Organisers of paintball scenario games want a machine that can watch and shoot from places where no player should stand. We need a radio-controlled four-wheel robot with a mounted paintball gun, driven by one operator from its camera picture.

1. Volume: 25 a year, sold assembled. Parts and bought units should stay under 5,000 dollars a robot.
2. Our trade: a small metalworking shop. One man assembles with hand tools, and there is no money for moulds or dies.
3. Gun: the .68 calibre gun we buy, 2.1 kg with barrel. Its body is 42 mm wide, with four M4 threads 8 mm deep in each side. It carries a red-dot sight and the camera on its own 21.2 mm rail.
4. Supplies: a 14 oz carbon dioxide bottle (72 mm across, 1.15 kg full, 0.825-14 thread, 60 bar at 22 °C) and a 100-ball magazine of 0.7 kg.
5. Aim: at least 18 degrees up and down from level, and to either side.
6. Size with wheels straight and gun level: at most 850 mm long, 560 mm wide and 560 mm high. Mass ready to run: at most 21 kg.
7. Extra load: 36 N of the customer's gear.
8. Speed: at least 50 km/h on hard, level ground.
9. Pull: climb a 30 degree bank with the extra load, and tow on the level with 90 N.
10. Turning: inside a circle of 2.5 m.
11. Ground clearance: at least 75 mm between the tyres, standing.
12. Running time: one hour of mixed play from 14.8 V, which our chargers serve.
13. Surroundings: wet grass, dust and light rain.
14. Safety: one action at the robot cuts drive and gun. If the radio signal is lost, the robot brakes and the gun cannot fire. Bystanders can see when the gun is live.

**Design reasoning**

## What the bank and the tow ask of the wheels

I budget 18.1 kg and take tyres 212 mm across, so the wheel radius is 0.106 m.

- 30 degree bank with the load: (18.1 × 9.81 + 36) × 0.5 × 0.106 = 11.3 N m at the wheels; 9.4 N m without the load.
- Tow: 90 × 0.106 = 9.5 N m, before rolling resistance.
- Speed: 50 km/h is 1,250 rpm.

One brushless motor (2,200 rpm/V, 120 A, 180 A peak) through 21.4:1 turns the wheels at 2,200 × 14.8 / 21.4 = 1,520 rpm unloaded, or 61 km/h. At 4.34 N mm/A and 86% efficiency it gives 9.6 N m continuously and 14.4 N m at peak. The loaded climb therefore runs on peak current.

## Where the gun, gas and balls ride

| Question | Taken | Turned down | Why |
|---|---|---|---|
| Sideways aim | Steer the robot | Turret | With its cradle the gun reaches 444 mm ahead of its pivot and about 250 mm behind. Bottle and magazine stand in its sweep, so they would have to turn too |
| Turning | Steered front wheels | Skid steering, two motors | At 50 km/h a 1% speed mismatch is 0.14 m/s across a 0.39 m track: 20 degrees a second of yaw |
| Bottle and magazine | On the deck | On the tilting cradle | The bottle 150 mm off the pivot adds 1.7 N m to a drive rated at 2 |
| Differentials, half-shafts, shocks | Bought | Made here | Bevel gear cutting for 50 axles a year does not suit the price aim |

The bottle's adaptor is clamped to the deck at its front end. Held there alone, the full bottle, with its centre some 150 mm behind the clamp, would bend its neck with 1.15 × 9.81 × 0.15 = 1.7 N m standing, and with more over bumps. A 20 mm webbing strap through two slots in the deck therefore draws its body down on a 5 mm rubber pad.

## Tilting past the deck

The gun sits between two 3 mm plates and turns on two pins, 365 mm above the floor, screwed into one pair of its own threads. Barrel, front sight and camera pull the nose down with about 1.2 N m; sight and servo behind the pivot offset part of that. The servo's 3.5 N m on a 30 mm horn is 117 N in the link. That link passes 56 mm from the pivot when level, which gives 6.5 N m at stall, before friction.

Travel is 20 degrees each way, ending on rubber buffers. At full down-tilt a flat deck nose would lie about 1 mm under the barrel, so the nose is bent down 6 degrees and the gap becomes about 11 mm. At full up-tilt the cradle's tail dips through a slot in the deck.

The deck is 3 mm thick. Taken as a plain 250 mm strip with 95 N (the extra load and about 6 kg of gun, cradle and supplies) midway between posts 331 mm apart, it sags 95 × 331³ / (48 × 69,000 × 562) = 1.9 mm. A 2 mm sheet would sag 6 mm, and the motor lies only 7 mm below.

## Gearing squeezed under that deck

The stages are 12:58, 18:28 (through an idler) and 13:37. A 68-tooth first gear would give 25:1 and 11.2 N m continuously. It would also lift the motor to 2 mm below the deck, which the sag uses up, and cut the unloaded speed to 52 km/h. I stay at 58 teeth, so the loaded climb runs on peak current until a longer motor of the same speed per volt, rated above 120 × 11.3 / 9.6 = 141 A to cover rolling resistance and the added parts too, replaces this one. Packs, controller, fuse and leads must be checked for it, and its length as well: the controller's fan starts 24 mm behind the present motor, whose leads drop between them.

The first gear is acetal on a steel pinion and runs dry. Two steel discs clamp it between phenolic pads at 410 N as a slipper clutch, which should slip at about 19 N m at the wheels, above the motor's peak. The second stage runs in grease in a closed box.

A hole and a slot on two dowels locate the motor plate. The slot takes up the dowels' spacing error, while both dowels still set the gear centres. Floating centre shafts in slotted cups lead to both axles.

## Corners for kerbs, not jumps

Double wishbones let each wheel rise 45 mm and drop 20 mm. Each corner has two 5.1 N/mm springs, or 1.3 N/mm at the wheel, so the extra load sinks the robot 9 / 1.3 = 7 mm. Drops above roughly 40 mm should reach the bump rubbers; that is an estimate to be tested. Stiffer springs would take more but ride worse on rough grass.

The front wheels turn 28 degrees inside and 20 outside. Standing on dry ground they may need 2 × 0.8 × 53 N × 0.041 m = 3.5 N m. The servo gives 3 N m × 60/48 = 3.75 N m on average over its travel, but only about 3.5 N m straight ahead, so turning at a standstill is marginal, and linkage friction can stall it. A stronger steering servo is needed, and the regulator checked for its current.

## Stopping it, and the leads

The stop button on the deck opens a solid-state contactor, which cuts motor, servos and gun. A key switch and a radio-held switch, in series, feed the gun and three red lamps. Uprights and gun hide the lamp beside the right upright from the left, so a second stands at the deck's left edge, ahead of the bottle. Bottle and magazine can hide both from straight behind, so a third stands on the deck's tail. On signal loss the receiver brakes the drive and both gun circuits drop out.

Cradle leads pass through a grommet and hang in a loop near the pivot. The gas hose lies in one open loop, and the ball hose makes a half turn of 67 mm radius.

## What 25 a year allows

No piece needs a mould or die.

| Pieces | Material | Process and what it asks |
|---|---|---|
| Deck, cradle, chassis, hinge and motor plates, braces | 6061-T6 | Laser-cut flat; deck nose bent; accurate holes added afterwards |
| Skid and belly plates | 5052-H32 | Laser-cut; skid plates bent once |
| Uprights, towers, wishbones, knuckles, bulkheads, gearbox halves, bumpers | 6061-T6 | Milled; inside corners suit the cutter |
| Wheels | 6061-T6 | Turned from billet, then milled; much metal, no tooling |
| Front block, bottle block and cap | Acetal | Milled |
| Deck posts | 7075-T6 | Turned |
| Pivot pins, pivot balls, most gears, centre shafts | 42CrMo4 | Turned or sawn; gear teeth hobbed and hardened |
| Idler gear, drive cups, clutch hub and plate | C45 | Hobbed, turned or laser-cut |
| Bushes, ball caps, crank post | Phosphor bronze | Turned |
| Guards, gear cover, board case | PA12 | Powder-printed |
| Spacers, magazine stands | 6061-T6 | Turned, drilled and parted off |
| First gear | Acetal | Turned and hobbed |
| Steering and tilt rods | Stainless steel 304 | Cut from rod and threaded |
| Shock and clutch springs | Spring steel | Coiled |

Bought: gun and supplies, tyres, shocks, half-shafts, differentials, bearings, servos, motor, controller, radio, camera, and two 7.4 V, 8 Ah packs in series.

## Building and opening it

1. Close each differential between its dowelled bulkheads; add pinion block, tower, bumper, corners and shocks.
2. Build gearbox, clutch and motor; screw them to the chassis plate.
3. Fit the steering servo and crank, then centre shafts, track rods and axle modules, then guards and braces, and last the electrics.
4. Set the equipped deck on its posts.
5. Hang the unloaded gun, connect its link, then fit magazine, bottle, bottle strap and wheels. Test the stop circuit before turning on the gas.

For service, two clips and two screws free the deck. Leads to its controls and to the cradle must be unplugged.

## Check against the brief

| Need | Verdict |
|---|---|
| 5,000 dollars | Not costed; every part must be priced before release. Served by bought running gear, no moulds or dies, and one motor |
| One man, hand tools | Not shown: stretching the tyres over foam and rims by hand is to be tried |
| Driving by camera | To be tested: the picture tilts with the gun, and the front sight stands before the lens. The camera must go higher if that hides the way |
| Gun, bottle, magazine | Met: they fit their own threads, the gun between plates 42 mm apart with screws 7 mm into its 8. No piece made here holds gas pressure; the hose joints are to be leak-tested |
| Aim | Met up and down: 20 degrees each way against 18. Missed sideways at a standstill: the robot has to steer round. Is that enough for you, or must gun, bottle and magazine share a turntable, at more cost and mass? |
| Size | Met: about 752 × 508 × 508 mm, against 850 × 560 × 560 |
| Mass | Met as drawn, on the budget of 18.1 kg against 21. The parts still to be added must share the other 2.9 kg; to be weighed with them |
| 36 N load | Met standing: deck stress 95 × 331/4 / 375 = 21 MPa, against a yield of about 275. Over bumps, 7 / 1.9 = 3.7 times the load would press the deck on the motor: sag to be measured, and a rib added if it gets close |
| 50 km/h | 61 km/h unloaded; loaded speed to be tested |
| 30 degree bank, loaded | Missed as a continuous climb (11.3 against 9.6 N m); short climbs at peak to be tested |
| 90 N tow | Missed as a continuous tow: pull alone takes 9.5 of 9.6 N m, and rolling resistance pushes it into peak. The stronger motor must carry both; duration with this one is to be tested |
| 2.5 m circle | Met: 2.23 m over the tyres |
| 75 mm clearance | Met: 84 mm under the wishbones beside the tyres |
| One hour | To be tested: 118 Wh allows a mean of 118 W; beyond that it needs larger packs. Each pack is 7.4 V: can your chargers take them singly, or in series with balancing? |
| Wet, dust | Missed so far. Bearings are sealed and the board is cased, but motor, controller and packs lie open under the deck; controller, packs, receiver, trigger relay and any other unsealed electrics need splash covers. Their fit round the leads and the cooling under them are to be worked out, then tested in the wet |
| Safety | Stop and signal-loss circuits provided; to be tested. Braking missed on a bank, where the motor alone cannot hold the robot. Live warning: right, left and tail each have a lamp in the gun's circuit, but whether 20 mA lamps show in sunlight is to be tested, with brighter ones if not |

One danger must go. There is no parking brake, and pressing stop also removes the motor's braking, so a moving robot coasts. A spring-applied brake on the drive, released only while the robot is being driven, with the stop button out and the radio signal present, must stop the loaded robot on the bank as well as hold it, which takes well over 11.3 N m at the wheels; its room and mass are to be worked out. The bottle's clamp and strap need a rough-ground test.

The model that follows does not have the brake, the stronger motor, the stronger steering servo or the splash covers yet. All four hold up its release, and so do your answers on sideways aim and chargers.

design.py (build123d, millimetres) builds the pieces and their assembly, and ends with product, the parts list, where each made piece names the folder of its shop programs. Its other words: bodies: what moves as one, the first standing still; joins: how the copies of a body hold; joints: a tree, each at 0 in the pose drawn; stops: copies that meet at the end of a range; loops: pins that close a linkage; couples: gears, screws, belts and cables; rolls: how it runs on the floor; springs: their two ends; cables: drawn only; order: each copy with the way it comes from, and how far; show: about six seconds of the product at work; along: threaded on before the wire is fixed; bends: pressed aside as the other moves; carries: the load of its use; yearly: how many are made in a year; spec: the ratings, loads, sizes and flows of such a product; drives: what moves each axis; tools: tool points with their payload. Part 1 of 4:

FILE: design.py
"""A radio-controlled four-wheel-drive truck that carries a bought paintball marker in a tilting cradle."""

import math
from collections import defaultdict, namedtuple

from build123d import *


X, Y, Z = Vector(1, 0, 0), Vector(0, 1, 0), Vector(0, 0, 1)
SIDES = (-1, 1)
ON_BASE = (Align.CENTER, Align.CENTER, Align.MIN)
PITCH = {2: 0.4, 3: 0.5, 4: 0.7, 5: 0.8, 6: 1, 14: 1}
CLEAR = {3: 3.4, 4: 4.5, 5: 5.5, 6: 6.6}
SINK = {3: 6.8, 4: 9.1}
LEAD_IN, END_PLAY = 0.3, 0.1
DOWEL_D, DOWEL_L, DOWEL_OUT = 3, 10, 4
DOWEL_TIGHT, DOWEL_SLIP = DOWEL_D - 0.02, DOWEL_D + 0.02
DOWEL_SLOT_L, DOWEL_SLOT_W = DOWEL_D + 1, DOWEL_D + 0.04

# Wheels. An axle module has its origin on the floor under its axle, and its +x toward the middle of the truck.
WHEELBASE, TRACK = 345, 390
TYRE_R, TYRE_W, LUGS = 106, 118, 20
AXLE_Z = TYRE_R
RIM_W, RIM_LIP_R, RIM_SEAT_R, RIM_BORE_R, RIM_LIP = 102, 44, 40.5, 38, 2.5
DISC_IN, DISC_OUT = -1, 8  # from the tyre's middle plane
DISC_HOLE_D, DISC_HOLE_R, DISC_HOLES = 8, 19, 6
HEX_AF, HEX_L, HEX_DEEP = 17, 9.8, 5  # 17 mm wheel hexagon
AXLE_D, AXLE_THREAD, HEX_NOSE_D, WHEEL_WASHER = 8, 6, 10.5, (6.4, 12, 1.6)
DRIVE_PIN_D, DRIVE_PIN_L, DRIVE_SLOT, DRIVE_SLOT_L = 2, 14, 3, 16

# Suspension
HINGE_Y, ARM_REACH, ARM_DROP, ARM_GAP, ARM_T = 26, 128, 20, 40, 9
ARM_L = math.hypot(ARM_REACH, ARM_DROP)
DROOP = math.degrees(math.atan2(ARM_DROP, ARM_REACH))
KINGPIN_Y, DIFF_Z = HINGE_Y + ARM_REACH, AXLE_Z + ARM_DROP
LOWER_Z, UPPER_Z = DIFF_Z - ARM_GAP / 2, DIFF_Z + ARM_GAP / 2
BUMP, REBOUND = 20, 9  # degrees at the arm: 45 up and 20 down at the wheel
HINGE_PIN_D, ARM_NECK, ARM_THREAD = 4, 10, 12
PIVOT_BALL_D, CAP_THREAD, CAP_FROM, CAP_TO = 12, 14, 3.3, 10
KNUCKLE_IN, KNUCKLE_OUT, KNUCKLE_NOSE, KNUCKLE_RECESS = -3, 11, 35, 12  # outward from the kingpin
HUB_BEARING, PINION_BEARING = (8, 16, 5, 18, 1.1), (6, 19, 6, 22, 1.5)  # F688 and F626: bore, outside, width, flange and its thickness
SHAFT_BEARING, HEAD_BEARING, DIFF_BEARING = (6, 19, 6), (8, 22, 7), (10, 19, 5)  # 626, 608 behind the bevel pinion's head, and 6800
SEAT_FROM, SEAT_TO = KNUCKLE_RECESS + HUB_BEARING[4], KNUCKLE_NOSE - HUB_BEARING[4]
STEER_ARM, STEER_ARM_OUT, CLEVIS_HALF, KNUCKLE_BALL_W = 20, 7, 9, 11  # the wide ball leaves the rod end room to slope at full droop and lock
SHOCK_X, SHOCK_TOP_Y, SHOCK_TOP_Z, SHOCK_ON_ARM, SHOCK_ARM_HALF = 21, 47, 199, 51, 17.5
SPRING_OD, SPRING_WIRE, SPRING_COILS, SPRING_FITTED, SPRING_FREE, SPRING_SEAT = 19.5, 2, 6, 46, 54.5, 44  # 5.1 N/mm, 1.3 at the wheel
BUMP_RUBBER_D, BUMP_RUBBER_L = 12, 10  # it takes the last 4 of a shock's 17 of bump
BALL_D, BALL_W, ROD_END_L, ROD_END_THREAD, ROD_THREAD = 7, 7, 14, 8, 11.8

# Axle module
BULK_X, BULK_W, BULK_HALF_H, DIFF_ROOM_R, DIFF_ROOM_W = 24, 18, 26, 20, 10.5
BULK_BOTTOM, BULK_TOP = DIFF_Z - BULK_HALF_H, DIFF_Z + BULK_HALF_H
BULK_TIES = [(x, DIFF_Z + z) for x in (-19.5, 19.5) for z in (-13, 13)]
BULK_ENDS = [(y, DIFF_Z + z) for y in (-11, 11) for z in (-21.5, 21.5)]
BULK_DOWELS, BULK_END_DOWELS = [(e * 10.5, DIFF_Z + e * 22) for e in SIDES], [(s * 13.5, DIFF_Z - 5.5) for s in SIDES]  # they line up the bearing seats and set the bevel mesh
HINGES = [(s * HINGE_Y, z) for s in SIDES for z in (LOWER_Z, UPPER_Z)]
HINGE_PLATE_T, FLANGE_T, NOSE_END, NOSE_HALF, NOSE_BOTTOM = 4, 6, 44, 20, 111
NOSE_SCREWS, BRACE_END_SCREWS = [(37, -13), (37, 13)], [(34, 116), (40, 116)]
RING_TEETH, BEVEL_TEETH, INNER_JOINT_Y = 37, 13, 36
TOWER_T, TOWER_TOP, TOWER_SCREW = 10, 207, (10, 160)
SKID_T, SKID_HALF, SKID_BEND_X, SKID_ANGLE, SKID_RISE, SKID_TAIL, SKID_R = 2, 19, -32, 50, 69, 12, 4
SKID_SCREWS = [(x, y) for x in (-5, 5) for y in (-14, 14)]
BUMPER_X, BUMPER_T, BUMPER_HALF, BUMPER_Z, BUMPER_H = -78, 6, 78, 166, 20
BRACKET_Y, BRACKET_T, BRACKET_ROOT_Z, BRACKET_SCREW = 20, 6, 128, 5

# Chassis and gearbox
PLATE_Z, PLATE_T, PLATE_HALF = 139, 4, 86
PLATE_TOP = PLATE_Z + PLATE_T
BRACE_T, BRACE_BOTTOM, BRACE_SCREWS = 6, 107, (-71, 3, 42, 71)
BRACE_Y = NOSE_HALF + BRACE_T / 2
BELLY_FROM, BELLY_TO, BELLY_SCREWS = -52, 14, (-46, 8)
BOX_SPLIT, BOX_HALF_T, BOX_HALF_W, BOX_FOOT_Y, BOX_FOOT_T, BOX_TOP = -24, 14, 19, 27, 6, 190
GEAR_M, GEAR_W, OUT_TEETH, IN_TEETH = 1, 10, 28, 18
SPUR_M, SPUR_W, SPUR_TEETH, PINION_TEETH, PINION_SHIFT, BACKLASH = 1, 10, 58, 12, 0.35, 0.1  # a steel pinion on an acetal spur gear, which runs dry
IDLER_Z = DIFF_Z + GEAR_M * OUT_TEETH
INPUT_Z = IDLER_Z + GEAR_M * (OUT_TEETH + IN_TEETH) / 2
MOTOR_Z = INPUT_Z + SPUR_M * (SPUR_TEETH + PINION_TEETH) / 2
BOX_FRONT = BOX_SPLIT - BOX_HALF_T
BOX_LOW_SCREWS = [(s * 14.5, 111.5) for s in SIDES]
BOX_HIGH_SCREWS = [(s * y, z) for s in SIDES for y, z in ((14.5, 170), (13, 186))]
BOX_DOWELS, MOTOR_PLATE_DOWELS = ([(s * y, z) for s in SIDES] for y, z in ((14.5, 140), (15, 178)))
MOTOR_PLATE_T, MOTOR_D, MOTOR_L, MOTOR_SHAFT_D, MOTOR_SHAFT_L, MOTOR_SCREW, MOTOR_BOSS = 4, 42, 74, 5, 20, 12.5, 13  # 4274 motor face: two M3 at 25, boss 13
COVER_X, COVER_DEEP, COVER_WALL, COVER_NOSE_D, COVER_NOSE = BOX_FRONT - MOTOR_PLATE_T, 26.5, 2, 23, 48
COVER_SCREWS = [(s * y, z) for y, z in ((31, 154), (30, 203)) for s in SIDES]
SHAFT_D, OUT_SHAFT_HALF, CUP_D, CUP_L, SOCKET_DEEP, CUP_SCREW = 6, 28, 13, 24, 11, 6
CUP_BORE, CUP_SLOT_W, CUP_SLOT, CROSS_PIN_D, CROSS_PIN_L, CROSS_PIN_AT = 6.2, 2.7, 9, 2.5, 12, 4
GUARD_IN, GUARD_WALL, GUARD_TOP, GUARD_Y, GUARD_SCREWS = 7.3, 1.5, 132.5, 12.5, dict(front=(-57,), rear=(30, 100))
BEVEL_SHAFT_END, SHAFT_GAP = NOSE_END + SOCKET_DEEP, CUP_L - 2 * SOCKET_DEEP
SLIPPER_FROM, SLIPPER_D, SLIPPER_HUB_T, SLIPPER_PLATE_T, SLIPPER_AF = 18.5, 44, 4.5, 4, 5.1  # forward of the gearbox split
PAD_T, PAD_BORE, PAD_PIN_R, PAD_PINS, PAD_PIN_L = 2, 22, 16.5, 3, 12
# 410 N on the pads, 0.36 MPa: the clutch slips at 19 N m on the wheels, and still holds the motor's peak after 1 mm of wear
CLUTCH_OD, CLUTCH_WIRE, CLUTCH_COILS, CLUTCH_FITTED, CLUTCH_FREE, COLLAR_T = 16, 2.8, 3, 18, 22.5, 2
SPUR_FROM = SLIPPER_FROM + SLIPPER_HUB_T + PAD_T

# Steering
CRANK_X, CRANK_Z, CRANK_T, TIE_X = 100, 134, 4, 56  # in the front module
DRAG_BALL, STEER_HORN, STEER_RANGE = (74, -22), 14, [-36, 24]  # the inner wheel turns 28 degrees and the outer 20
STEER_SERVO = (-82, -58)
SERVO_L, SERVO_W, SERVO_H, SERVO_SHAFT, SERVO_TAB, SERVO_TAB_T = 40, 20, 36, 10, 7.5, 2.5  # standard servo
SERVO_HOLES = [(x, y) for x in (-24, 24) for y in (-5, 5)]  # standard servo, 48 x 10

# Electrics
PACK_X, PACK_Y, PACK_L, PACK_W, PACK_H, PACK_PAD, STRAP_XS, STRAP_W, STRAP_T = 29, 62, 138, 46, 25, 2, (-14, 42), 11, 1
ESC_X, RECEIVER_X, RELAY_X, FUSE_X, CONTACTOR_X, REGULATOR_AT, BRANCH_AT = 78, -110, -85, 119, 22, (-97, -34), (74, -31)
FUSE_SIZE, FUSE_SCREW, FUSE_FOOT, CONTACTOR_SIZE, CONTACTOR_SCREW, CONTACTOR_FOOT = (24, 56, 24), 34, 3, (44, 52, 20), 30, 2
CASE_AT, CASE_L, CASE_W, CASE_H, CASE_WALL, LID_T, CASE_GROMMET_Z = (-82, 62), 72, 54, 36, 3, 2.5, 24
GASKET_T, GASKET_SHUT = 2, 1.4
BOARD_L, BOARD_W, BOARD_T, BOARD_UP = 56, 34, 1.6, 9
BOARD_SCREWS = [(x, y) for x in (-24, 24) for y in (-13, 13)]
LID_SCREWS = [(x, y) for x in (-32.5, 32.5) for y in (-24, 24)]
CASE_SCREWS = [(-12, 0), (12, 0)]
PLUGS = dict(supply=(-21.5, 0), radio=(-13.5, 11.5), video=(-3, 11.5), marker=(10, 11.5), key=(23, 4), lamp=(23, -4))

# Deck and tilt
DECK_TOP, DECK_T, DECK_HALF = 243, 3, 125
DECK_Z = DECK_TOP - DECK_T
DECK_BEND_X, DECK_BEND_HALF, DECK_BEND, DECK_BEND_R = -185, 100, 6, 12  # the nose tapers clear of the steered tyres, and droops clear of the barrel
DECK_SLOT, GROMMET_AT, GROMMET_D = (125, 222, 35.5), (-82, 62), 18
# On the deck, beside the uprights and on the tail: place, thread, flats and depth
PANEL = dict(stop=((-112, 78), 16, 15, 28), key=((-78, 96), 12, 10.6, 22), lamp=((-98, 101), 8, 7.4, 14), left_lamp=((-98, -101), 8, 7.4, 14), rear_lamp=((262, 0), 8, 7.4, 14))
BUFFER_D, BUFFERS = 15, [(x, s * y) for x, y in ((-68, 10), (104, 22.5)) for s in SIDES]  # the cradle lands on them at each end of its range, two degrees before anything hard
POST_Y, REAR_POST_Y, POST_D, POST_LEAN, POST_FOOT_X, POST_THREAD, POST_L, POST_COLLAR = 36, 41, 7, 10, 8, 10, 66, 30
PIVOT_X, PIVOT_Z, TILT = -10, 365, 20
UPRIGHT_Y, UPRIGHT_T, UPRIGHT_FOOT, UPRIGHT_SCREWS, UPRIGHT_CHAMFER = 29, 10, (-131, -64), (-124, -105, -72), 0.8
UPRIGHT_WINDOWS = [(-79, 278, 40), (-53, 313, 26), (-33, 336, 20)]
PIVOT_D, BUSH_D, PIVOT_RECESS_D, PIVOT_RECESS = 6, 8, 11, 3
CRADLE_Y, CRADLE_T, CRADLE_FRONT, CRADLE_BACK, CRADLE_TOP = 21, 3, -110, 218, 378
CRADLE_WINDOWS = [(106, 340, 20), (-11, 340, 20), (-50, 311, 32)]
MARKER_SCREWS, FRONT_BLOCK_SCREWS, REAR_BLOCK_SCREWS = [(25, 365), (142, 365), (-18, 302)], [(-104, 311), (-103, 294), (-84, 287)], [(212, 337)]
CRADLE_BOTTOM, LANDING_X, MARKER_THREAD = 280, -89, 8  # the front block's landing face and the depth of the marker's bosses
TILT_SERVO, TILT_HORN, TILT_HORN_LEAN, TILT_ANCHOR = (184, 323), 30, 15, (-40, 300)  # horn and anchor
BARREL_Z, MUZZLE_X, RAIL_Z, RAIL_PITCH = 359, -454, 409, 10
RISER_FROM, RISER_TO, RISER_RAIL_Z, SIGHT_Z, CAMERA_X = -29, 117, 436, 480, -121
BOTTLE_Y, BOTTLE_Z, BOTTLE_D, BOTTLE_END, ADAPTOR_D = -80, 284, 72, 242, 28
BOTTLE_STRAP_X, BOTTLE_STRAP_W, BOTTLE_PAD_W = 108, 20, 30
BLOCK_FROM, BLOCK_L, BLOCK_W, BLOCK_CAP_H, BLOCK_GAP, BLOCK_CHAMFER = -48, 43, 48, 18, 1, 1.5
BLOCK_CAP_SCREWS = [(x, y) for x in (9, 34) for y in (-19, 19)]
BLOCK_FOOT_SCREWS = [(x, y) for x in (9, 34) for y in (-9, 9)]
POD_Y, POD_Z, POD_D, POD_END, SOCKET_X, STAND_H, STAND_SCREWS = 84, 320, 64, 298, 30, 39, (42, 68)


def shock_foot(lift):
    """Where a shock meets its lower arm, with the arm lifted by so many degrees."""
    a = math.radians(lift - DROOP)
    return Vector(0, HINGE_Y + SHOCK_ON_ARM * math.cos(a), LOWER_Z + SHOCK_ON_ARM * math.sin(a))


SHOCK_L, SHOCK_SHUT, SHOCK_OPEN = ((shock_foot(a) - Vector(0, SHOCK_TOP_Y, SHOCK_TOP_Z)).length for a in (0, BUMP, -REBOUND))
HALF_SHAFT_L = math.hypot(KINGPIN_Y - INNER_JOINT_Y, ARM_DROP)
TIE_L = math.dist((TIE_X, HINGE_Y, DIFF_Z), (STEER_ARM, KINGPIN_Y + STEER_ARM_OUT, AXLE_Z))
DRAG_L = math.dist((DRAG_BALL[0] - WHEELBASE / 2, DRAG_BALL[1]), (STEER_SERVO[0] - STEER_HORN, STEER_SERVO[1]))
TILT_SHAFT = (TILT_SERVO[0] - SERVO_SHAFT, TILT_SERVO[1])
HORN_WAY = Vector(-math.sin(math.radians(TILT_HORN_LEAN)), 0, math.cos(math.radians(TILT_HORN_LEAN)))
TILT_LINK_L = math.dist(TILT_ANCHOR, (TILT_SHAFT[0] + TILT_HORN * HORN_WAY.X, TILT_SHAFT[1] + TILT_HORN * HORN_WAY.Z))
FRONT_SHAFT_L = WHEELBASE / 2 - BEVEL_SHAFT_END + BOX_SPLIT - OUT_SHAFT_HALF - 2 * SHAFT_GAP
REAR_SHAFT_L = FRONT_SHAFT_L - 2 * BOX_SPLIT
POST_AXIS = Vector(math.sin(math.radians(POST_LEAN)), 0, math.cos(math.radians(POST_LEAN)))
POST_AT_DECK = (DECK_Z - TOWER_TOP) / POST_AXIS.Z


# ---------------------------------------------------------------- features that many pieces share

Bore = namedtuple("Bore", "at along d depth kind thread sink", defaults=("drill", 0, 0))


def clear(at, along, m, depth, sunk=False):
    """A clearance hole for a screw, right through."""
    return Bore(Vector(at), along, CLEAR[m], depth, "drill", 0, SINK[m] if sunk else 0)


def plain(at, along, d, depth):
    return Bore(Vector(at), along, d, depth)


def reamed(at, along, d, depth):
    return Bore(Vector(at), along, d, depth, "ream")


def dowelled(at, along, d, depth):
    """A blind hole, reamed this deep and drilled a little deeper."""
    return Bore(Vector(at), along, d, depth + 1, "ream", depth)


def tapped(at, along, m, thread, through=False):
    """A tapped hole; a blind one is drilled three pitches deeper than its thread."""
    return Bore(Vector(at), along, m, thread if through else thread + 3 * PITCH[m], "tap", thread)


def drill(holes):
    """Cuts holes in the piece that is being built."""
    for h in holes:
        r = h.d / 2
        rim = [(h.sink / 2, 0), (r, h.sink / 2 - r)] if h.sink else [(r, 0)]
        if 0 < h.thread < h.depth:
            core = r - (PITCH[h.d] / 2 if h.kind == "tap" else 0.05)
            end = [(r, h.thread), (core, h.thread), (core, h.depth), (0, h.depth + 0.6 * core)]
        else:
            end = [(r, h.depth), (0, h.depth)]
        mouth = Plane(h.at, z_dir=h.along)
        revolve(outline([(0, -1), (rim[0][0], -1), *rim, *end], Plane(h.at, x_dir=mouth.x_dir, z_dir=-mouth.y_dir)), Axis(h.at, h.along), mode=Mode.SUBTRACT)


def outline(points, plane=Plane.XY):
    """A closed sketch through points (u, v), or (u, v, r) where the corner is rounded."""
    with BuildSketch(plane) as sketch:
        with BuildLine():
            Polyline(*[p[:2] for p in points], close=True)
        make_face()
        for p in points:
            if len(p) > 2:
                fillet(sketch.vertices().sort_by_distance((p[0], p[1], 0))[0], p[2])
    return sketch.sketch


def both_ways(half):
    """An outline's points and their mirror images across u = 0."""
    return [*half, *[(-p[0], *p[1:]) for p in reversed(half) if p[0]]]


def wrapped(circles, plane=Plane.XY):
    """The sketch that a band makes round circles (u, v, r), given anticlockwise."""
    with BuildSketch(plane) as sketch:
        touch = []
        for (u, v, r), (s, t, q) in zip(circles, [*circles[1:], circles[0]]):
            a = math.atan2(t - v, s - u) - math.acos((r - q) / math.dist((u, v), (s, t)))
            touch += [(u + r * math.cos(a), v + r * math.sin(a)), (s + q * math.cos(a), t + q * math.sin(a))]
        Polygon(*touch, align=None)
        for u, v, r in circles:
            with Locations((u, v)):
                Circle(r)
    return sketch.sketch


def turned(profile, mode=Mode.ADD):
    """Revolves points (radius, z) about z."""
    revolve(outline(profile, Plane.XZ), Axis.Z, mode=mode)


def block(xs, ys, zs, mode=Mode.ADD):
    with Locations(tuple(sum(pair) / 2 for pair in (xs, ys, zs))):
        Box(*(abs(pair[1] - pair[0]) for pair in (xs, ys, zs)), mode=mode)


def rod(at, along, d, length, mode=Mode.ADD):
    with Locations(Plane(Vector(at), z_dir=along).location):
        Cylinder(d / 2, length, align=ON_BASE, mode=mode)


def seat(at, along, d, depth):
    """Cuts a bore that something slides into, with a lead-in at its mouth."""
    rod(at, along, d, depth, Mode.SUBTRACT)
    with Locations(Plane(Vector(at), z_dir=along).location):
        Cone(d / 2 + LEAD_IN, d / 2 - LEAD_IN, 2 * LEAD_IN, align=ON_BASE, mode=Mode.SUBTRACT)


def chamfer_ends(piece, axis, size):
    """Chamfers all round the two outermost faces of the piece that is being built."""
    if size:
        faces = piece.faces().filter_by(axis).sort_by(axis)
        chamfer([*faces[0].edges(), *faces[-1].edges()], size)


def hexagon(af, z=0):
    with BuildSketch(Plane.XY.offset(z)) as sketch:
        RegularPolygon(af / 2, 6, major_radius=False)
    return sketch.sketch


def flatted(d, flats, plane=Plane.XY):
    """A circle with two flats, which keep what it carries from turning."""
    with BuildSketch(plane) as sketch:
        Circle(d / 2)
        Rectangle(flats, 2 * d, mode=Mode.INTERSECT)
    return sketch.sketch


def side_plane(y):
    """Sketch in x and z at this y; its normal is -y."""
    return Plane.XZ.offset(-y)


def teeth(module, count, z, shift=0.0):
    """Involute teeth of 20 degrees, the first on +x."""
    pitch_r, alpha = module * count / 2, math.radians(20)
    base, tip, root = pitch_r * math.cos(alpha), pitch_r + module * (1 + shift), pitch_r - module * (1.25 - shift)
    involute = lambda r: math.tan(math.acos(base / r)) - math.acos(base / r)
    half = lambda r: (math.pi * module / 2 + 2 * shift * module * math.tan(alpha) - BACKLASH) / (2 * pitch_r) + involute(pitch_r) - involute(max(r, base))
    polar = lambda r, a: (r * math.cos(a), r * math.sin(a))
    low, step = max(base, root), 2 * math.pi / count
    with BuildSketch(Plane.XY.offset(z)) as sketch:
        with BuildLine():
            for k in range(count):
                for s in SIDES:
                    ThreePointArc(*[polar(r, k * step + s * half(r)) for r in (low, (low + tip) / 2, tip)])
                    if low > root:
                        Line(polar(root, k * step + s * half(low)), polar(low, k * step + s * half(low)))
                RadiusArc(polar(tip, k * step - half(tip)), polar(tip, k * step + half(tip)), -tip)
                RadiusArc(polar(root, k * step + half(low)), polar(root, (k + 1) * step - half(low)), -root)
        make_face()
    return sketch.sketch


# ---------------------------------------------------------------- wheels and corners

WHEEL_HOLES = [plain((DISC_HOLE_R * math.cos(a), DISC_HOLE_R * math.sin(a), DISC_OUT), -Z, DISC_HOLE_D, DISC_OUT - DISC_IN)
               for a in (math.radians(30 + 360 / DISC_HOLES * k) for k in range(DISC_HOLES))]
WHEEL_DIMPLES = [(r * math.cos(math.radians(30 * k + 15)), r * math.sin(math.radians(30 * k + 15))) for r in (10, 30) for k in range(12)]
DIMPLE_D, HEX_RELIEF_D = 2.4, 3.2


def wheel_blank():
    edge, lip, bore = RIM_W / 2, RIM_W / 2 - RIM_LIP, CLEAR[AXLE_THREAD] / 2
    with BuildPart() as blank:
        turned([(bore, DISC_OUT), (RIM_BORE_R - 2, DISC_OUT), (RIM_BORE_R - 2, 28), (RIM_BORE_R, 30), (RIM_BORE_R, edge - 1.5), (RIM_BORE_R + 1.5, edge),
                (RIM_LIP_R - 0.5, edge), (RIM_LIP_R, edge - 0.5), (RIM_LIP_R, lip), (RIM_SEAT_R, lip), (RIM_SEAT_R, -lip), (RIM_LIP_R, -lip), (RIM_LIP_R, 0.5 - edge),
                (RIM_LIP_R - 0.5, -edge), (RIM_BORE_R + 1.5, -edge), (RIM_BORE_R, 1.5 - edge), (RIM_BORE_R, DISC_IN), (bore, DISC_IN)])
    return blank.part


def wheel_socket():
    with BuildSketch(Plane.XY.offset(DISC_IN)) as socket:
        RegularPolygon(HEX_AF / 2 + 0.05, 6, major_radius=False)
        with PolarLocations(HEX_AF / math.sqrt(3) - 1.2, 6):
            Circle(HEX_RELIEF_D / 2)  # corner reliefs
    return socket.sketch


def make_wheel():
    with BuildPart() as wheel:
        add(wheel_blank())
        extrude(wheel_socket(), HEX_DEEP, dir=Z, mode=Mode.SUBTRACT)
        drill(WHEEL_HOLES)
        with Locations(*[(x, y, DISC_OUT - DIMPLE_D / 2) for x, y in WHEEL_DIMPLES]):
            Cone(0, DIMPLE_D / 2, DIMPLE_D / 2, align=ON_BASE, mode=Mode.SUBTRACT)
    return wheel.part


FOAM_R, FOAM_T, FOAM_RINGS = 93, 20, 4


def make_foam_ring():
    with BuildPart() as ring:  # firm closed-cell foam
        Cylinder(FOAM_R, FOAM_T, align=ON_BASE)
        Hole(RIM_SEAT_R)
    return ring.part


def make_wheel_hex():
    with BuildPart() as hub:
        extrude(hexagon(HEX_AF), HEX_L)
        turned([(HEX_NOSE_D / 2, 0), (12, 0), (12, 0.5), (HEX_NOSE_D / 2, 0.5)], Mode.SUBTRACT)
        seat((0, 0, 0), Z, AXLE_D, HEX_L)
        with BuildSketch():
            SlotOverall(DRIVE_SLOT_L, DRIVE_PIN_D + 0.2)
        extrude(amount=DRIVE_SLOT, mode=Mode.SUBTRACT)
    return hub.part


KNUCKLE_HOLES = [plain((STEER_ARM, STEER_ARM_OUT, CLEVIS_HALF), -Z, 3.1, 2 * CLEVIS_HALF)]
CAP_TAP_FROM, CAP_DRILL_FROM = 2.5, 0.5


def make_knuckle():
    """Origin where the kingpin crosses the axle; +y outward. Turned over, it serves the other side."""
    with BuildPart() as knuckle:
        face = side_plane(KNUCKLE_OUT)
        extrude(wrapped([(0, -ARM_GAP / 2, 9.5), (0, 0, 13.5), (0, ARM_GAP / 2, 9.5), (0, 0, 13.5)], face), KNUCKLE_OUT - KNUCKLE_IN)
        rod((0, KNUCKLE_OUT, 0), Y, HUB_BEARING[1] + 6, SEAT_TO - KNUCKLE_OUT)
        rod((0, KNUCKLE_OUT, 0), Y, 25, 4)
        tip, gap = STEER_ARM + 4.5, (KNUCKLE_BALL_W + END_PLAY) / 2
        extrude(outline([(9, -CLEVIS_HALF), (tip, -CLEVIS_HALF), (tip, -gap), (14, -gap, 2.2), (14, gap, 2.2), (tip, gap), (tip, CLEVIS_HALF), (9, CLEVIS_HALF)], face),
                2 * (KNUCKLE_OUT - STEER_ARM_OUT), dir=-Y)
        rod((0, KNUCKLE_IN, 0), Y, 21, SEAT_FROM - KNUCKLE_IN, Mode.SUBTRACT)
        for mouth, way in ((SEAT_FROM, Y), (SEAT_TO, -Y)):
            seat((0, mouth, 0), way, HUB_BEARING[1], SEAT_TO - SEAT_FROM)
        for s in SIDES:
            with Locations((0, 0, s * ARM_GAP / 2)):
                Sphere(PIVOT_BALL_D / 2, rotation=(90, 0, 0), mode=Mode.SUBTRACT)
            for d, start in ((PIVOT_BALL_D, 0), (CAP_THREAD - 1, CAP_DRILL_FROM), (CAP_THREAD, CAP_TAP_FROM)):
                rod((0, start, s * ARM_GAP / 2), Y, d, KNUCKLE_OUT - start, Mode.SUBTRACT)
        drill(KNUCKLE_HOLES)
    return knuckle.part


BALL_R, BALL_TOP, BALL_SHANK = PIVOT_BALL_D / 2 - 0.08, 5.2, ARM_NECK + ARM_THREAD - 1


def make_pivot_ball():
    with BuildPart() as ball:
        Sphere(BALL_R)
        split(bisect_by=Plane.XY.offset(BALL_TOP), keep=Keep.BOTTOM)
        turned([(0, 0), (2.5, 0), (2.5, 0.5 - BALL_SHANK), (2, -BALL_SHANK), (0, -BALL_SHANK)])
        turned([(0, BALL_TOP), (1.25, BALL_TOP), (1.25, 1), (0, 0.25)], Mode.SUBTRACT)
        extrude(hexagon(2.5, BALL_TOP), -3, mode=Mode.SUBTRACT)
    return ball.part


CAP_CONE = (BALL_R + 0.03) * math.sqrt(2)


def make_ball_cap():
    r = CAP_THREAD / 2
    with BuildPart() as cap:
        turned([(CAP_CONE - CAP_FROM, CAP_FROM), (r - 0.6, CAP_FROM), (r, CAP_FROM + 0.6), (r, CAP_TO - 0.6), (r - 0.6, CAP_TO), (2.5, CAP_TO), (2.5, CAP_CONE - 2.5)])
        extrude(hexagon(5, CAP_FROM), CAP_TO, mode=Mode.SUBTRACT)
    return cap.part


ARM_HALF, ARM_END = BULK_X - 2 * END_PLAY, ARM_L - ARM_NECK
UPPER_ARM_HOLES = [reamed((-ARM_HALF, 0, 0), X, HINGE_PIN_D + 0.05, 2 * ARM_HALF), tapped((0, ARM_END, 0), -Y, 5, ARM_THREAD)]
LOWER_ARM_HOLES = [*UPPER_ARM_HOLES, plain((-SHOCK_ARM_HALF, SHOCK_ON_ARM, 0), X, 3.1, 2 * SHOCK_ARM_HALF)]


def make_lower_arm():
    """Origin on the hinge pin, +y toward the wheel."""
    with BuildPart() as arm:
        extrude(outline(both_ways([(12, 8, 4), (12, -4), (ARM_HALF, -4), (ARM_HALF, 10, 10), (SHOCK_ARM_HALF, 40, 20), (SHOCK_ARM_HALF, 58, 20), (5.5, 106, 20), (5.5, ARM_END)])), ARM_T / 2, both=True)
        for window in ([(16, 14, 3.5), (10.5, 45, 3.5)], [(11.5, 57, 3.5), (3.6, 90, 3.3)]):
            extrude(outline(both_ways(window)), ARM_T, both=True, mode=Mode.SUBTRACT)
        drill(LOWER_ARM_HOLES)
    return arm.part


def make_upper_arm():
    """It passes between the two shocks."""
    with BuildPart() as arm:
        extrude(outline(both_ways([(12, 6, 4), (12, -4), (ARM_HALF, -4), (ARM_HALF, 6, 4), (9, 20, 8), (9, 70, 40), (5.5, 106, 40), (5.5, ARM_END)])), ARM_T / 2, both=True)
        with BuildSketch():
            with Locations((0, 50)):
                SlotOverall(62, 8, rotation=90)
        extrude(amount=ARM_T, both=True, mode=Mode.SUBTRACT)
        drill(UPPER_ARM_HOLES)
    return arm.part


def make_shock_spring():
    with BuildPart() as spring:
        Cylinder(SPRING_OD / 2, SPRING_FITTED, align=ON_BASE)
        Hole(SPRING_OD / 2 - SPRING_WIRE)
    return spring.part


SHOCK_SPACER_L, CRANK_SPACER_L, TOE_POST_L = SHOCK_X - BALL_W / 2 - TOWER_T / 2, CRANK_Z - DIFF_Z - BALL_W / 2, PLATE_Z - DIFF_Z - BALL_W / 2


def spacer(length, base_d, cone):
    """Narrow at the ball, and wide where its screw's bending is taken."""
    with BuildPart() as piece:
        turned([(1.6, 0), (2.5, 0), (base_d / 2, cone), (base_d / 2, length), (1.6, length)])
    return piece.part


def make_shock_spacer():
    return spacer(SHOCK_SPACER_L, 9.5, 5)


def make_crank_spacer():
    return spacer(CRANK_SPACER_L, 8, 2)


def make_toe_post():
    return spacer(TOE_POST_L, 9.5, 5)


def link_rod_length(centres):
    return centres - 2 * (ROD_END_L - ROD_END_THREAD + 1)


def link_rod(centres):
    """An M4 rod between two rod ends whose balls stand so far apart."""
    with BuildPart() as piece:
        Cylinder(2, link_rod_length(centres), align=ON_BASE)
        chamfer(piece.edges().filter_by(GeomType.CIRCLE), 0.4)
    return piece.part


def make_track_rod():
    return link_rod(TIE_L)


def make_drag_rod():
    return link_rod(DRAG_L)


def make_tilt_rod():
    return link_rod(TILT_LINK_L)


# ---------------------------------------------------------------- axle modules

def bulkhead_holes(s):
    """The left half (s = -1) passes the tie screws and slips over the dowels; the right half holds both."""
    return [*[clear((x, 0, z), -Y, 3, BULK_W) if s < 0 else tapped((x, 0, z), Y, 3, 9) for x, z in BULK_TIES],
            *[dowelled((x, 0, z), s * Y, DOWEL_SLIP if s < 0 else DOWEL_TIGHT, DOWEL_OUT + 1 if s < 0 else DOWEL_L - DOWEL_OUT + 0.5) for x, z in BULK_DOWELS],
            *[dowelled((e * BULK_X, y, z), -e * X, DOWEL_TIGHT, DOWEL_L - DOWEL_OUT + 0.5) for e in SIDES for y, z in BULK_END_DOWELS if y * s > 0],
            *[tapped((e * BULK_X, y, z), -e * X, 3, 8) for e in SIDES for y, z in BULK_ENDS if y * s > 0],
            *[tapped((x, y, BULK_BOTTOM), Z, 3, 7) for x, y in SKID_SCREWS if y * s > 0],
            tapped((TOWER_T / 2, s * TOWER_SCREW[0], TOWER_SCREW[1]), X, 4, 10, True)]


def bulkhead(s):
    ear, ear_top = TOWER_T / 2, TOWER_SCREW[1] + 7
    with BuildPart() as half:
        extrude(outline([(-BULK_X, BULK_BOTTOM), (BULK_X, BULK_BOTTOM), (BULK_X, BULK_TOP), (ear + 10, BULK_TOP, 4), (ear + 10, ear_top, 4), (ear, ear_top),
                         (ear, BULK_TOP - 2, 3.2), (ear - 6.6, BULK_TOP - 2, 3.2), (ear - 6.6, BULK_TOP + 2), (-ear - 3, BULK_TOP + 2), (-ear - 5, BULK_TOP, 4), (-BULK_X, BULK_TOP)], Plane.XZ), BULK_W, dir=s * Y)
        for d, deep in ((2 * DIFF_ROOM_R, DIFF_ROOM_W), (16.5, BULK_W)):  # ring gear and outdrive
            rod((0, 0, DIFF_Z), s * Y, d, deep, Mode.SUBTRACT)
        seat((0, s * DIFF_ROOM_W, DIFF_Z), s * Y, *DIFF_BEARING[1:])
        block((0, BULK_X), (0, s * 8.5), (DIFF_Z - 8.5, DIFF_Z + 8.5), Mode.SUBTRACT)
        drill(bulkhead_holes(s))
    return half.part


def make_left_bulkhead():
    return bulkhead(-1)


def make_right_bulkhead():
    return bulkhead(1)


def hinge_outline(x):
    """The plate that carries four hinge pins, waisted for the half-shafts."""
    edge = HINGE_Y + 6
    return outline(both_ways([(edge, BULK_BOTTOM, 5), (edge, LOWER_Z + 5, 4), (HINGE_Y, LOWER_Z + 11, 4), (HINGE_Y, UPPER_Z - 11, 4), (edge, UPPER_Z - 5, 4), (edge, BULK_TOP, 5)]), Plane.YZ.offset(x))


PINION_BLOCK_HOLES = [*[clear((BULK_X, y, z), X, 3, FLANGE_T) for y, z in BULK_ENDS], *[reamed((BULK_X, y, z), X, HINGE_PIN_D + 0.05, FLANGE_T) for y, z in HINGES],
                      *[dowelled((BULK_X, y, z), X, DOWEL_D + 0.05, DOWEL_OUT + 1) for y, z in BULK_END_DOWELS],
                      *[tapped((x, y, PLATE_Z), -Z, 3, 7) for x, y in NOSE_SCREWS], *[tapped((x, s * NOSE_HALF, z), -s * Y, 3, 7) for s in SIDES for x, z in BRACE_END_SCREWS]]


def make_pinion_block():
    with BuildPart() as piece:
        extrude(hinge_outline(BULK_X), FLANGE_T, dir=X)
        extrude(outline(both_ways([(NOSE_HALF, NOSE_BOTTOM, 1), (NOSE_HALF, PLATE_Z, 1)]), Plane.YZ.offset(BULK_X)), NOSE_END - BULK_X, dir=X)
        _, outside, _, flange, lip = PINION_BEARING
        seat((BULK_X, 0, DIFF_Z), X, *HEAD_BEARING[1:])
        rod((NOSE_END, 0, DIFF_Z), -X, flange + 0.4, lip, Mode.SUBTRACT)
        seat((NOSE_END - lip, 0, DIFF_Z), -X, outside, NOSE_END - BULK_X - lip)
        drill(PINION_BLOCK_HOLES)
    return piece.part


HINGE_PLATE_HOLES = [*[clear((-BULK_X, y, z), -X, 3, HINGE_PLATE_T) for y, z in BULK_ENDS], *[reamed((-BULK_X, y, z), -X, HINGE_PIN_D + 0.05, HINGE_PLATE_T) for y, z in HINGES],
                     *[reamed((-BULK_X, y, z), -X, DOWEL_D + 0.05, HINGE_PLATE_T) for y, z in BULK_END_DOWELS],
                     *[clear((-BULK_X, s * BRACKET_Y, BRACKET_ROOT_Z + e * BRACKET_SCREW), -X, 3, HINGE_PLATE_T, True) for s in SIDES for e in SIDES]]


def make_hinge_plate():
    with BuildPart() as plate:
        extrude(hinge_outline(-BULK_X), HINGE_PLATE_T, dir=-X)
        drill(HINGE_PLATE_HOLES)
    return plate.part


def tower_holes(lean):
    axis, foot, y = (POST_AXIS, POST_FOOT_X, POST_Y) if lean else (Z, 0, REAR_POST_Y)
    return [h for s in SIDES for h in (clear((TOWER_T / 2, s * TOWER_SCREW[0], TOWER_SCREW[1]), -X, 4, TOWER_T), plain((TOWER_T / 2, s * SHOCK_TOP_Y, SHOCK_TOP_Z), -X, 3.1, TOWER_T),
                                       tapped((foot, s * y, TOWER_TOP), -axis, 6, POST_THREAD + 1))]


def tower(lean):
    face = Plane.YZ.offset(-TOWER_T / 2)
    with BuildPart() as piece:
        extrude(outline(both_ways([(BULK_W, BULK_TOP + 2), (BULK_W + 2, 166, 8), (40, 186, 8), (SHOCK_TOP_Y + 7, 192, 4), (SHOCK_TOP_Y + 7, TOWER_TOP, 5)]), face), TOWER_T, dir=X)
        for window in (both_ways([(27, 201, 4), (22, 188, 4)]), both_ways([(14, 167, 3.3), (14, 182, 10)])):
            extrude(outline(window, face), TOWER_T, dir=X, mode=Mode.SUBTRACT)
        for s in SIDES if lean else ():
            extrude(outline([(s * (POST_Y - 5.5), TOWER_TOP), (s * (POST_Y - 5.5), 189, 3), (s * (POST_Y + 5.5), 189, 3), (s * (POST_Y + 5.5), TOWER_TOP)], face), TOWER_T / 2 + POST_FOOT_X + 5.5, dir=X)  # lugs for the posts
        drill(tower_holes(lean))
    return piece.part


def make_front_tower():
    return tower(True)


def make_rear_tower():
    return tower(False)


SKID_HOLES = [clear((x, y, BULK_BOTTOM), -Z, 3, SKID_T) for x, y in SKID_SCREWS]


def make_skid_plate():
    with BuildPart() as skid:
        block((SKID_BEND_X, SKID_TAIL), (-SKID_HALF, SKID_HALF), (BULK_BOTTOM - SKID_T, BULK_BOTTOM))
        revolve(skid.faces().sort_by(Axis.X)[0], Axis((SKID_BEND_X, 0, BULK_BOTTOM + SKID_R), Y), SKID_ANGLE)
        extrude(skid.faces().filter_by(GeomType.PLANE).sort_by(Axis.Z)[-1], SKID_RISE)
        drill(SKID_HOLES)
    return skid.part


BRACKET_ROOT_X = -BULK_X - HINGE_PLATE_T
BRACKET_HOLES = [h for e in SIDES for h in (tapped((BRACKET_ROOT_X, 0, BRACKET_ROOT_Z + e * BRACKET_SCREW), -X, 3, 7), tapped((BUMPER_X, 0, BUMPER_Z + e * BRACKET_SCREW), X, 3, 7))]


def make_bumper_bracket():
    face = side_plane(BRACKET_T / 2)
    with BuildPart() as bracket:
        extrude(outline([(BRACKET_ROOT_X, BRACKET_ROOT_Z - 10), (BRACKET_ROOT_X, 160, 6), (-56, BUMPER_Z + 14, 14), (BUMPER_X, BUMPER_Z + 10), (BUMPER_X, BUMPER_Z - 10),
                         (-68, BUMPER_Z - 10, 6), (-42, BRACKET_ROOT_Z - 10, 6)], face), BRACKET_T, dir=-Y)
        extrude(outline([(-35, 141, 3), (-35, 157, 3), (-57, 173, 4), (-64, 162, 4), (-48, 139, 3)], face), BRACKET_T, dir=-Y, mode=Mode.SUBTRACT)
        drill(BRACKET_HOLES)
    return bracket.part


BUMPER_HOLES = [clear((BUMPER_X - BUMPER_T, s * BRACKET_Y, BUMPER_Z + e * BRACKET_SCREW), X, 3, BUMPER_T) for s in SIDES for e in SIDES]


def make_bumper():
    face = Plane.YZ.offset(BUMPER_X - BUMPER_T)
    top, bottom = BUMPER_Z + BUMPER_H / 2, BUMPER_Z - BUMPER_H / 2
    with BuildPart() as bumper:
        extrude(outline(both_ways([(30, bottom - 1, 40), (BUMPER_HALF - 3, bottom + 2, 2), (BUMPER_HALF, top, 1.5)]), face), BUMPER_T, dir=X)
        with BuildSketch(face):
            with Locations((0, BUMPER_Z)):
                SlotOverall(30, 9)
        extrude(amount=BUMPER_T, mode=Mode.SUBTRACT)
        for s in SIDES:
            extrude(wrapped([(s * 33, BUMPER_Z, 6), (s * 66, BUMPER_Z + 1.5, 3.5)], face), 2.5, dir=X, mode=Mode.SUBTRACT)
        drill(BUMPER_HOLES)
    return bumper.part


# ---------------------------------------------------------------- chassis, gearbox and steering

BOX_FEET = [(BOX_SPLIT + e * BOX_HALF_T / 2, s * BOX_FOOT_Y) for e in SIDES for s in SIDES]
STEER_SERVO_SCREWS = [(STEER_SERVO[0] - SERVO_SHAFT + x, STEER_SERVO[1] + y) for x, y in SERVO_HOLES]
CHASSIS_HOLES = [*[clear((e * (WHEELBASE / 2 - x), y, PLATE_TOP), -Z, 3, PLATE_T, True) for e in SIDES for x, y in NOSE_SCREWS],
                 *[clear((x, s * BRACE_Y, PLATE_TOP), -Z, 3, PLATE_T, True) for s in SIDES for x in BRACE_SCREWS],
                 *[tapped((x, y, PLATE_TOP), -Z, 3, PLATE_T, True) for x, y in [*BOX_FEET, *STEER_SERVO_SCREWS, *[(WHEELBASE / 2 - TIE_X, s * HINGE_Y) for s in SIDES],
                                                                               *[(CASE_AT[0] + x, CASE_AT[1] + y) for x, y in CASE_SCREWS],
                                                                               *[(CONTACTOR_X, s * CONTACTOR_SCREW) for s in SIDES],
                                                                               *[(x, s * GUARD_Y) for xs in GUARD_SCREWS.values() for x in xs for s in SIDES]]],
                 *[tapped((FUSE_X, s * FUSE_SCREW, PLATE_TOP), -Z, 4, PLATE_T, True) for s in SIDES], clear((CRANK_X - WHEELBASE / 2, 0, PLATE_TOP), -Z, 4, PLATE_T, True)]


def make_chassis_plate():
    end = WHEELBASE / 2 - BULK_X - FLANGE_T - 0.5
    half = [(-end, NOSE_HALF, 2), (-134, NOSE_HALF + 1, 4), (-123, 36, 6), (-123, PLATE_HALF, 6), (102, PLATE_HALF, 6), (116, 48, 10), (132, 44, 4), (136, NOSE_HALF + 1, 3), (end, NOSE_HALF, 2)]
    left = [*half[:3], (-123, 72, 4), (-66, 72, 6), (-52, PLATE_HALF, 6), *half[4:]]
    with BuildPart() as plate:
        extrude(outline([*half, *[(x, -y, r) for x, y, r in reversed(left)]], Plane.XY.offset(PLATE_Z)), PLATE_T, dir=Z)
        with BuildSketch(Plane.XY.offset(PLATE_Z)):
            with Locations((BOX_SPLIT, 0)):
                RectangleRounded(2 * BOX_HALF_T + 2, 2 * BOX_HALF_W + 4, 2)
                RectangleRounded(2 * OUT_SHAFT_HALF + 4, 9, 2)
            with Locations((BOX_FRONT - 2, 0)):
                RectangleRounded(6, 2 * BOX_HALF_W + 4, 2)
            with Locations((STEER_SERVO[0] - SERVO_SHAFT, STEER_SERVO[1])):
                RectangleRounded(SERVO_L + 0.6, SERVO_W + 0.6, 1)
            with Locations(*[(x, s * (PACK_Y - PACK_W / 2 - 2)) for x in STRAP_XS for s in SIDES]):
                RectangleRounded(STRAP_W + 3, 4, 1)
        extrude(amount=PLATE_T, mode=Mode.SUBTRACT)
        drill(CHASSIS_HOLES)
    return plate.part


BRACE_HOLES = [*[tapped((x, 0, PLATE_Z), -Z, 3, 7) for x in BRACE_SCREWS], *[tapped((x, 0, BRACE_BOTTOM), Z, 3, 7) for x in BELLY_SCREWS],
               *[clear((e * (WHEELBASE / 2 - x), BRACE_T / 2, z), -Y, 3, BRACE_T) for e in SIDES for x, z in BRACE_END_SCREWS], plain((-6, BRACE_T / 2, 114), -Y, 3.4, BRACE_T)]


def make_chassis_brace():
    end, face = WHEELBASE / 2 - BULK_X - FLANGE_T - 0.5, side_plane(BRACE_T / 2)
    with BuildPart() as brace:
        extrude(outline(both_ways([(75, BRACE_BOTTOM, 30), (120, 109, 20), (end, 111, 1), (end, 121, 2), (129, 121, 3), (124, 117, 3), (75, 117, 4), (75, PLATE_Z)]), face), BRACE_T, dir=-Y)
        for window in ([(-66, 113, 3), (-56, 113, 2), (-50, 126, 3), (-60, 126, 3)], [(11, 119, 3), (50, 119, 3), (50, 126, 3), (11, 126, 3)], [(56, 113, 3), (67, 113, 3), (64, 126, 3), (56, 126, 3)]):
            extrude(outline(window, face), BRACE_T, dir=-Y, mode=Mode.SUBTRACT)
        drill(BRACE_HOLES)
    return brace.part


BELLY_HOLES = [clear((x, s * BRACE_Y, BRACE_BOTTOM), -Z, 3, SKID_T) for x in BELLY_SCREWS for s in SIDES]


def make_belly_plate():
    half = BRACE_Y + 5
    with BuildPart() as plate:
        extrude(outline([(BELLY_FROM, -half, 4), (BELLY_TO, -half, 4), (BELLY_TO, half, 4), (BELLY_FROM, half, 4)], Plane.XY.offset(BRACE_BOTTOM)), SKID_T, dir=-Z)
        drill(BELLY_HOLES)
    return plate.part


GEAR_ROOM = GEAR_W / 2 + 0.5


def gearbox_holes(e):
    """The front half (e = -1) passes the screws and slips over the dowels; the rear half holds both."""
    return [*[clear((0, y, z), -X, 3, BOX_HALF_T) if e < 0 else tapped((0, y, z), X, 3, BOX_HALF_T, True) for y, z in BOX_LOW_SCREWS + BOX_HIGH_SCREWS],
            *[reamed((0, y, z), e * X, DOWEL_SLIP if e < 0 else DOWEL_TIGHT, BOX_HALF_T) for y, z in BOX_DOWELS],
            *[reamed((0, y, z), -X, DOWEL_TIGHT, BOX_HALF_T) for y, z in MOTOR_PLATE_DOWELS if e < 0],
            *[clear((e * BOX_HALF_T / 2, s * BOX_FOOT_Y, PLATE_TOP + BOX_FOOT_T), -Z, 3, BOX_FOOT_T) for s in SIDES]]


def gearbox_half(e):
    """The halves are packed with 8 g of lithium grease and shut on a film of sealant; the bearings' rubber seals close the shafts' holes."""
    w, foot, foot_top = BOX_HALF_W, BOX_FOOT_Y + 5, PLATE_TOP + BOX_FOOT_T
    with BuildPart() as half:
        extrude(outline(both_ways([(w, BRACE_BOTTOM + 0.3, 4), (w, PLATE_TOP, 1.6), (foot, PLATE_TOP), (foot, foot_top, 1), (w, foot_top, 3.2), (w, BOX_TOP, 6)]), Plane.YZ), BOX_HALF_T, dir=e * X)
        for z, count, through in ((DIFF_Z, OUT_TEETH, True), (IDLER_Z, OUT_TEETH, False), (INPUT_Z, IN_TEETH, e < 0)):
            rod((0, 0, z), e * X, GEAR_M * (count + 2) + 1.6, GEAR_ROOM, Mode.SUBTRACT)
            seat((e * GEAR_ROOM, 0, z), e * X, *SHAFT_BEARING[1:])
            rod((0, 0, z), e * X, SHAFT_BEARING[1] - 4, GEAR_ROOM + SHAFT_BEARING[2] + 0.7, Mode.SUBTRACT)
            if through:
                rod((0, 0, z), e * X, 7, BOX_HALF_T, Mode.SUBTRACT)
        drill(gearbox_holes(e))
    return half.part

def make_gearbox_front():
    return gearbox_half(-1)


def make_gearbox_rear():
    return gearbox_half(1)


JOURNAL_END = GEAR_ROOM + SHAFT_BEARING[2]
SLIPPER_PIN = SLIPPER_FROM + DRIVE_SLOT - DRIVE_PIN_D / 2
SLIPPER_TO = SPUR_FROM + SPUR_W + PAD_T + SLIPPER_PLATE_T
INPUT_END, INPUT_FLATS_FROM, COLLAR_END = SLIPPER_TO + 1, SLIPPER_TO - SLIPPER_PLATE_T - 1.5, SLIPPER_TO + CLUTCH_FITTED + COLLAR_T
INPUT_HOLES, INPUT_TAP = [reamed((-SHAFT_D / 2, 0, SLIPPER_PIN), X, DRIVE_PIN_D, SHAFT_D)], tapped((0, 0, INPUT_END), -Z, 3, 7.5)
OUTPUT_HOLES = [plain((SHAFT_D / 2, 0, e * (OUT_SHAFT_HALF - SOCKET_DEEP + CUP_SCREW)), -X, CROSS_PIN_D, SHAFT_D) for e in SIDES]


def gear_shaft(low, high):
    """The journals, and the shoulders that lie between the inner rings."""
    r, shoulder = SHAFT_D / 2, GEAR_ROOM - END_PLAY
    return [(0, low), (r - 0.4, low), (r, low + 0.4), (r, -shoulder), (4, -shoulder), (4, shoulder), (r, shoulder), (r, high - 0.4), (r - 0.4, high), (0, high)]


def make_output_gear():
    with BuildPart() as gear:
        extrude(teeth(GEAR_M, OUT_TEETH, 0), GEAR_W / 2, both=True)
        turned(gear_shaft(-OUT_SHAFT_HALF, OUT_SHAFT_HALF))
        drill(OUTPUT_HOLES)
    return gear.part


def make_idler_gear():
    with BuildPart() as gear:
        extrude(teeth(GEAR_M, OUT_TEETH, 0), GEAR_W / 2, both=True)
        turned(gear_shaft(-JOURNAL_END, JOURNAL_END))
    return gear.part


def make_input_gear():
    with BuildPart() as gear:
        extrude(teeth(GEAR_M, IN_TEETH, 0), GEAR_W / 2, both=True)
        turned(gear_shaft(-JOURNAL_END, INPUT_END))
        for s in SIDES:
            block((s * SLIPPER_AF / 2, s * 4), (-4, 4), (INPUT_FLATS_FROM, INPUT_END), Mode.SUBTRACT)  # flats that drive the slipper plate
        drill([*INPUT_HOLES, INPUT_TAP])
    return gear.part


PAD_PIN_AT = [(PAD_PIN_R * math.cos(a), PAD_PIN_R * math.sin(a)) for a in (math.tau * k / PAD_PINS for k in range(PAD_PINS))]
SPUR_HOLES = [reamed((x, y, SPUR_W), -Z, DOWEL_D - 0.05, SPUR_W) for x, y in PAD_PIN_AT]
PAD_HOLES = [plain((x, y, PAD_T), -Z, DOWEL_D + 0.1, PAD_T) for x, y in PAD_PIN_AT]


def make_spur_gear():
    """Its own bush on the shaft; three pins carry the pads round with it, so that they rub only on steel."""
    with BuildPart() as gear:
        extrude(teeth(SPUR_M, SPUR_TEETH, 0, -PINION_SHIFT), SPUR_W, dir=Z)
        seat((0, 0, SPUR_W), -Z, SHAFT_D + 0.05, SPUR_W)
        drill(SPUR_HOLES)
    return gear.part


PINION_HUB, PINION_W, PINION_HUB_D = 6, SPUR_W + 1, 10
PINION_HOLES = [tapped((PINION_HUB_D / 2, 0, PINION_HUB / 2), -X, 3, PINION_HUB_D / 2, True)]


def make_motor_pinion():
    with BuildPart() as gear:
        extrude(teeth(SPUR_M, PINION_TEETH, PINION_HUB, PINION_SHIFT), PINION_W, dir=Z)
        Cylinder(PINION_HUB_D / 2, PINION_HUB, align=ON_BASE)
        seat((0, 0, 0), Z, MOTOR_SHAFT_D, PINION_HUB + PINION_W)
        drill(PINION_HOLES)
    return gear.part


def make_slipper_hub():
    with BuildPart() as hub:
        turned([(0, 0), (10, 0), (10, 2), (SLIPPER_D / 2, 2), (SLIPPER_D / 2, SLIPPER_HUB_T), (0, SLIPPER_HUB_T)])
        seat((0, 0, 0), Z, SHAFT_D, SLIPPER_HUB_T)
        with BuildSketch():
            SlotOverall(DRIVE_SLOT_L, DRIVE_PIN_D + 0.2)
        extrude(amount=DRIVE_SLOT, mode=Mode.SUBTRACT)
    return hub.part


def make_slipper_plate():
    with BuildPart() as plate:
        Cylinder(SLIPPER_D / 2, SLIPPER_PLATE_T, align=ON_BASE)
        extrude(flatted(SHAFT_D + 0.3, SLIPPER_AF + 0.2), SLIPPER_PLATE_T, dir=Z, mode=Mode.SUBTRACT)
    return plate.part


def make_slipper_pad():
    with BuildPart() as pad:
        Cylinder(SLIPPER_D / 2, PAD_T, align=ON_BASE)
        Hole(PAD_BORE / 2)
        drill(PAD_HOLES)
    return pad.part


def make_slipper_spring():
    with BuildPart() as spring:
        Cylinder(CLUTCH_OD / 2, CLUTCH_FITTED, align=ON_BASE)
        Hole(CLUTCH_OD / 2 - CLUTCH_WIRE)
    return spring.part


def make_spring_collar():
    """Screwed hard on to the input shaft's end: its length sets the clutch."""
    guide, length = CLUTCH_OD / 2 - CLUTCH_WIRE - 0.2, COLLAR_END - INPUT_END
    with BuildPart() as collar:
        turned([(1.6, 0), (guide - 0.5, 0), (guide, 0.5), (guide, length - COLLAR_T), (CLUTCH_OD / 2, length - COLLAR_T), (CLUTCH_OD / 2, length), (1.6, length)])
    return collar.part


CUP_HOLES, CUP_DEEP = [tapped((CUP_D / 2, 0, CUP_SCREW), -X, 4, CUP_D / 2 - 1, True), plain((-CUP_D / 2, 0, CUP_SCREW), X, CROSS_PIN_D, CUP_D / 2 - 1)], CUP_L / 2


def make_drive_cup():
    """Pinned through its shaft at one end; at the other a centre shaft floats in it, driven by its cross pin."""
    r, bore = CUP_D / 2, CUP_BORE / 2
    with BuildPart() as cup:
        turned([(SHAFT_D / 2, LEAD_IN), (SHAFT_D / 2 + LEAD_IN, 0), (4, 0), (4, 0.8), (r - 0.5, 0.8), (r, 1.3), (r, CUP_L - 0.5), (r - 0.5, CUP_L),
                (bore + LEAD_IN, CUP_L), (bore, CUP_L - LEAD_IN), (bore, CUP_L - CUP_DEEP), (SHAFT_D / 2, CUP_L - CUP_DEEP)])
        block((-CUP_SLOT_W / 2, CUP_SLOT_W / 2), (-r, r), (CUP_L - CUP_SLOT, CUP_L), Mode.SUBTRACT)
        drill(CUP_HOLES)
    return cup.part


def centre_shaft_holes(length):
    return [plain((0, SHAFT_D / 2, z), -Y, CROSS_PIN_D, SHAFT_D) for z in (CROSS_PIN_AT, length - CROSS_PIN_AT)]


def centre_shaft(length):
    with BuildPart() as shaft:
        Cylinder(SHAFT_D / 2, length, align=ON_BASE)
        drill(centre_shaft_holes(length))
    return shaft.part


def make_front_shaft():
    return centre_shaft(FRONT_SHAFT_L)


def make_rear_shaft():
    return centre_shaft(REAR_SHAFT_L)


GUARD_BOTTOM = DIFF_Z - GUARD_IN - GUARD_WALL


def shaft_guard(e, screws):
    """A trough that keeps fingers and grass from a centre shaft, between the gearbox and an axle module."""
    start, length, outer = BOX_SPLIT + e * (BOX_HALF_T + 0.5), WHEELBASE / 2 - NOSE_END - e * BOX_SPLIT - BOX_HALF_T - 1, GUARD_IN + GUARD_WALL
    face = Plane.YZ.offset(start)
    with BuildPart() as guard:
        extrude(outline(both_ways([(outer, GUARD_BOTTOM, 3), (outer, GUARD_TOP)]), face), length, dir=e * X)
        for x in screws:
            with BuildSketch(Plane.XY.offset(GUARD_BOTTOM)):
                with Locations((x, 0)):
                    SlotCenterToCenter(2 * GUARD_Y, 8, rotation=90)
            extrude(amount=PLATE_Z - GUARD_BOTTOM)
        extrude(outline(both_ways([(GUARD_IN, GUARD_BOTTOM + GUARD_WALL, 3), (GUARD_IN, PLATE_Z + 1)]), face), length, dir=e * X, mode=Mode.SUBTRACT)
        drill([clear((x, s * GUARD_Y, GUARD_BOTTOM), Z, 3, PLATE_Z - GUARD_BOTTOM) for x in screws for s in SIDES])
    return guard.part


def make_front_guard():
    return shaft_guard(-1, GUARD_SCREWS["front"])


def make_rear_guard():
    return shaft_guard(1, GUARD_SCREWS["rear"])


COVER_CIRCLES = [(0, INPUT_Z, 33), (0, MOTOR_Z, 19)]
MOTOR_PLATE_PIN, MOTOR_PLATE_SLOT = MOTOR_PLATE_DOWELS
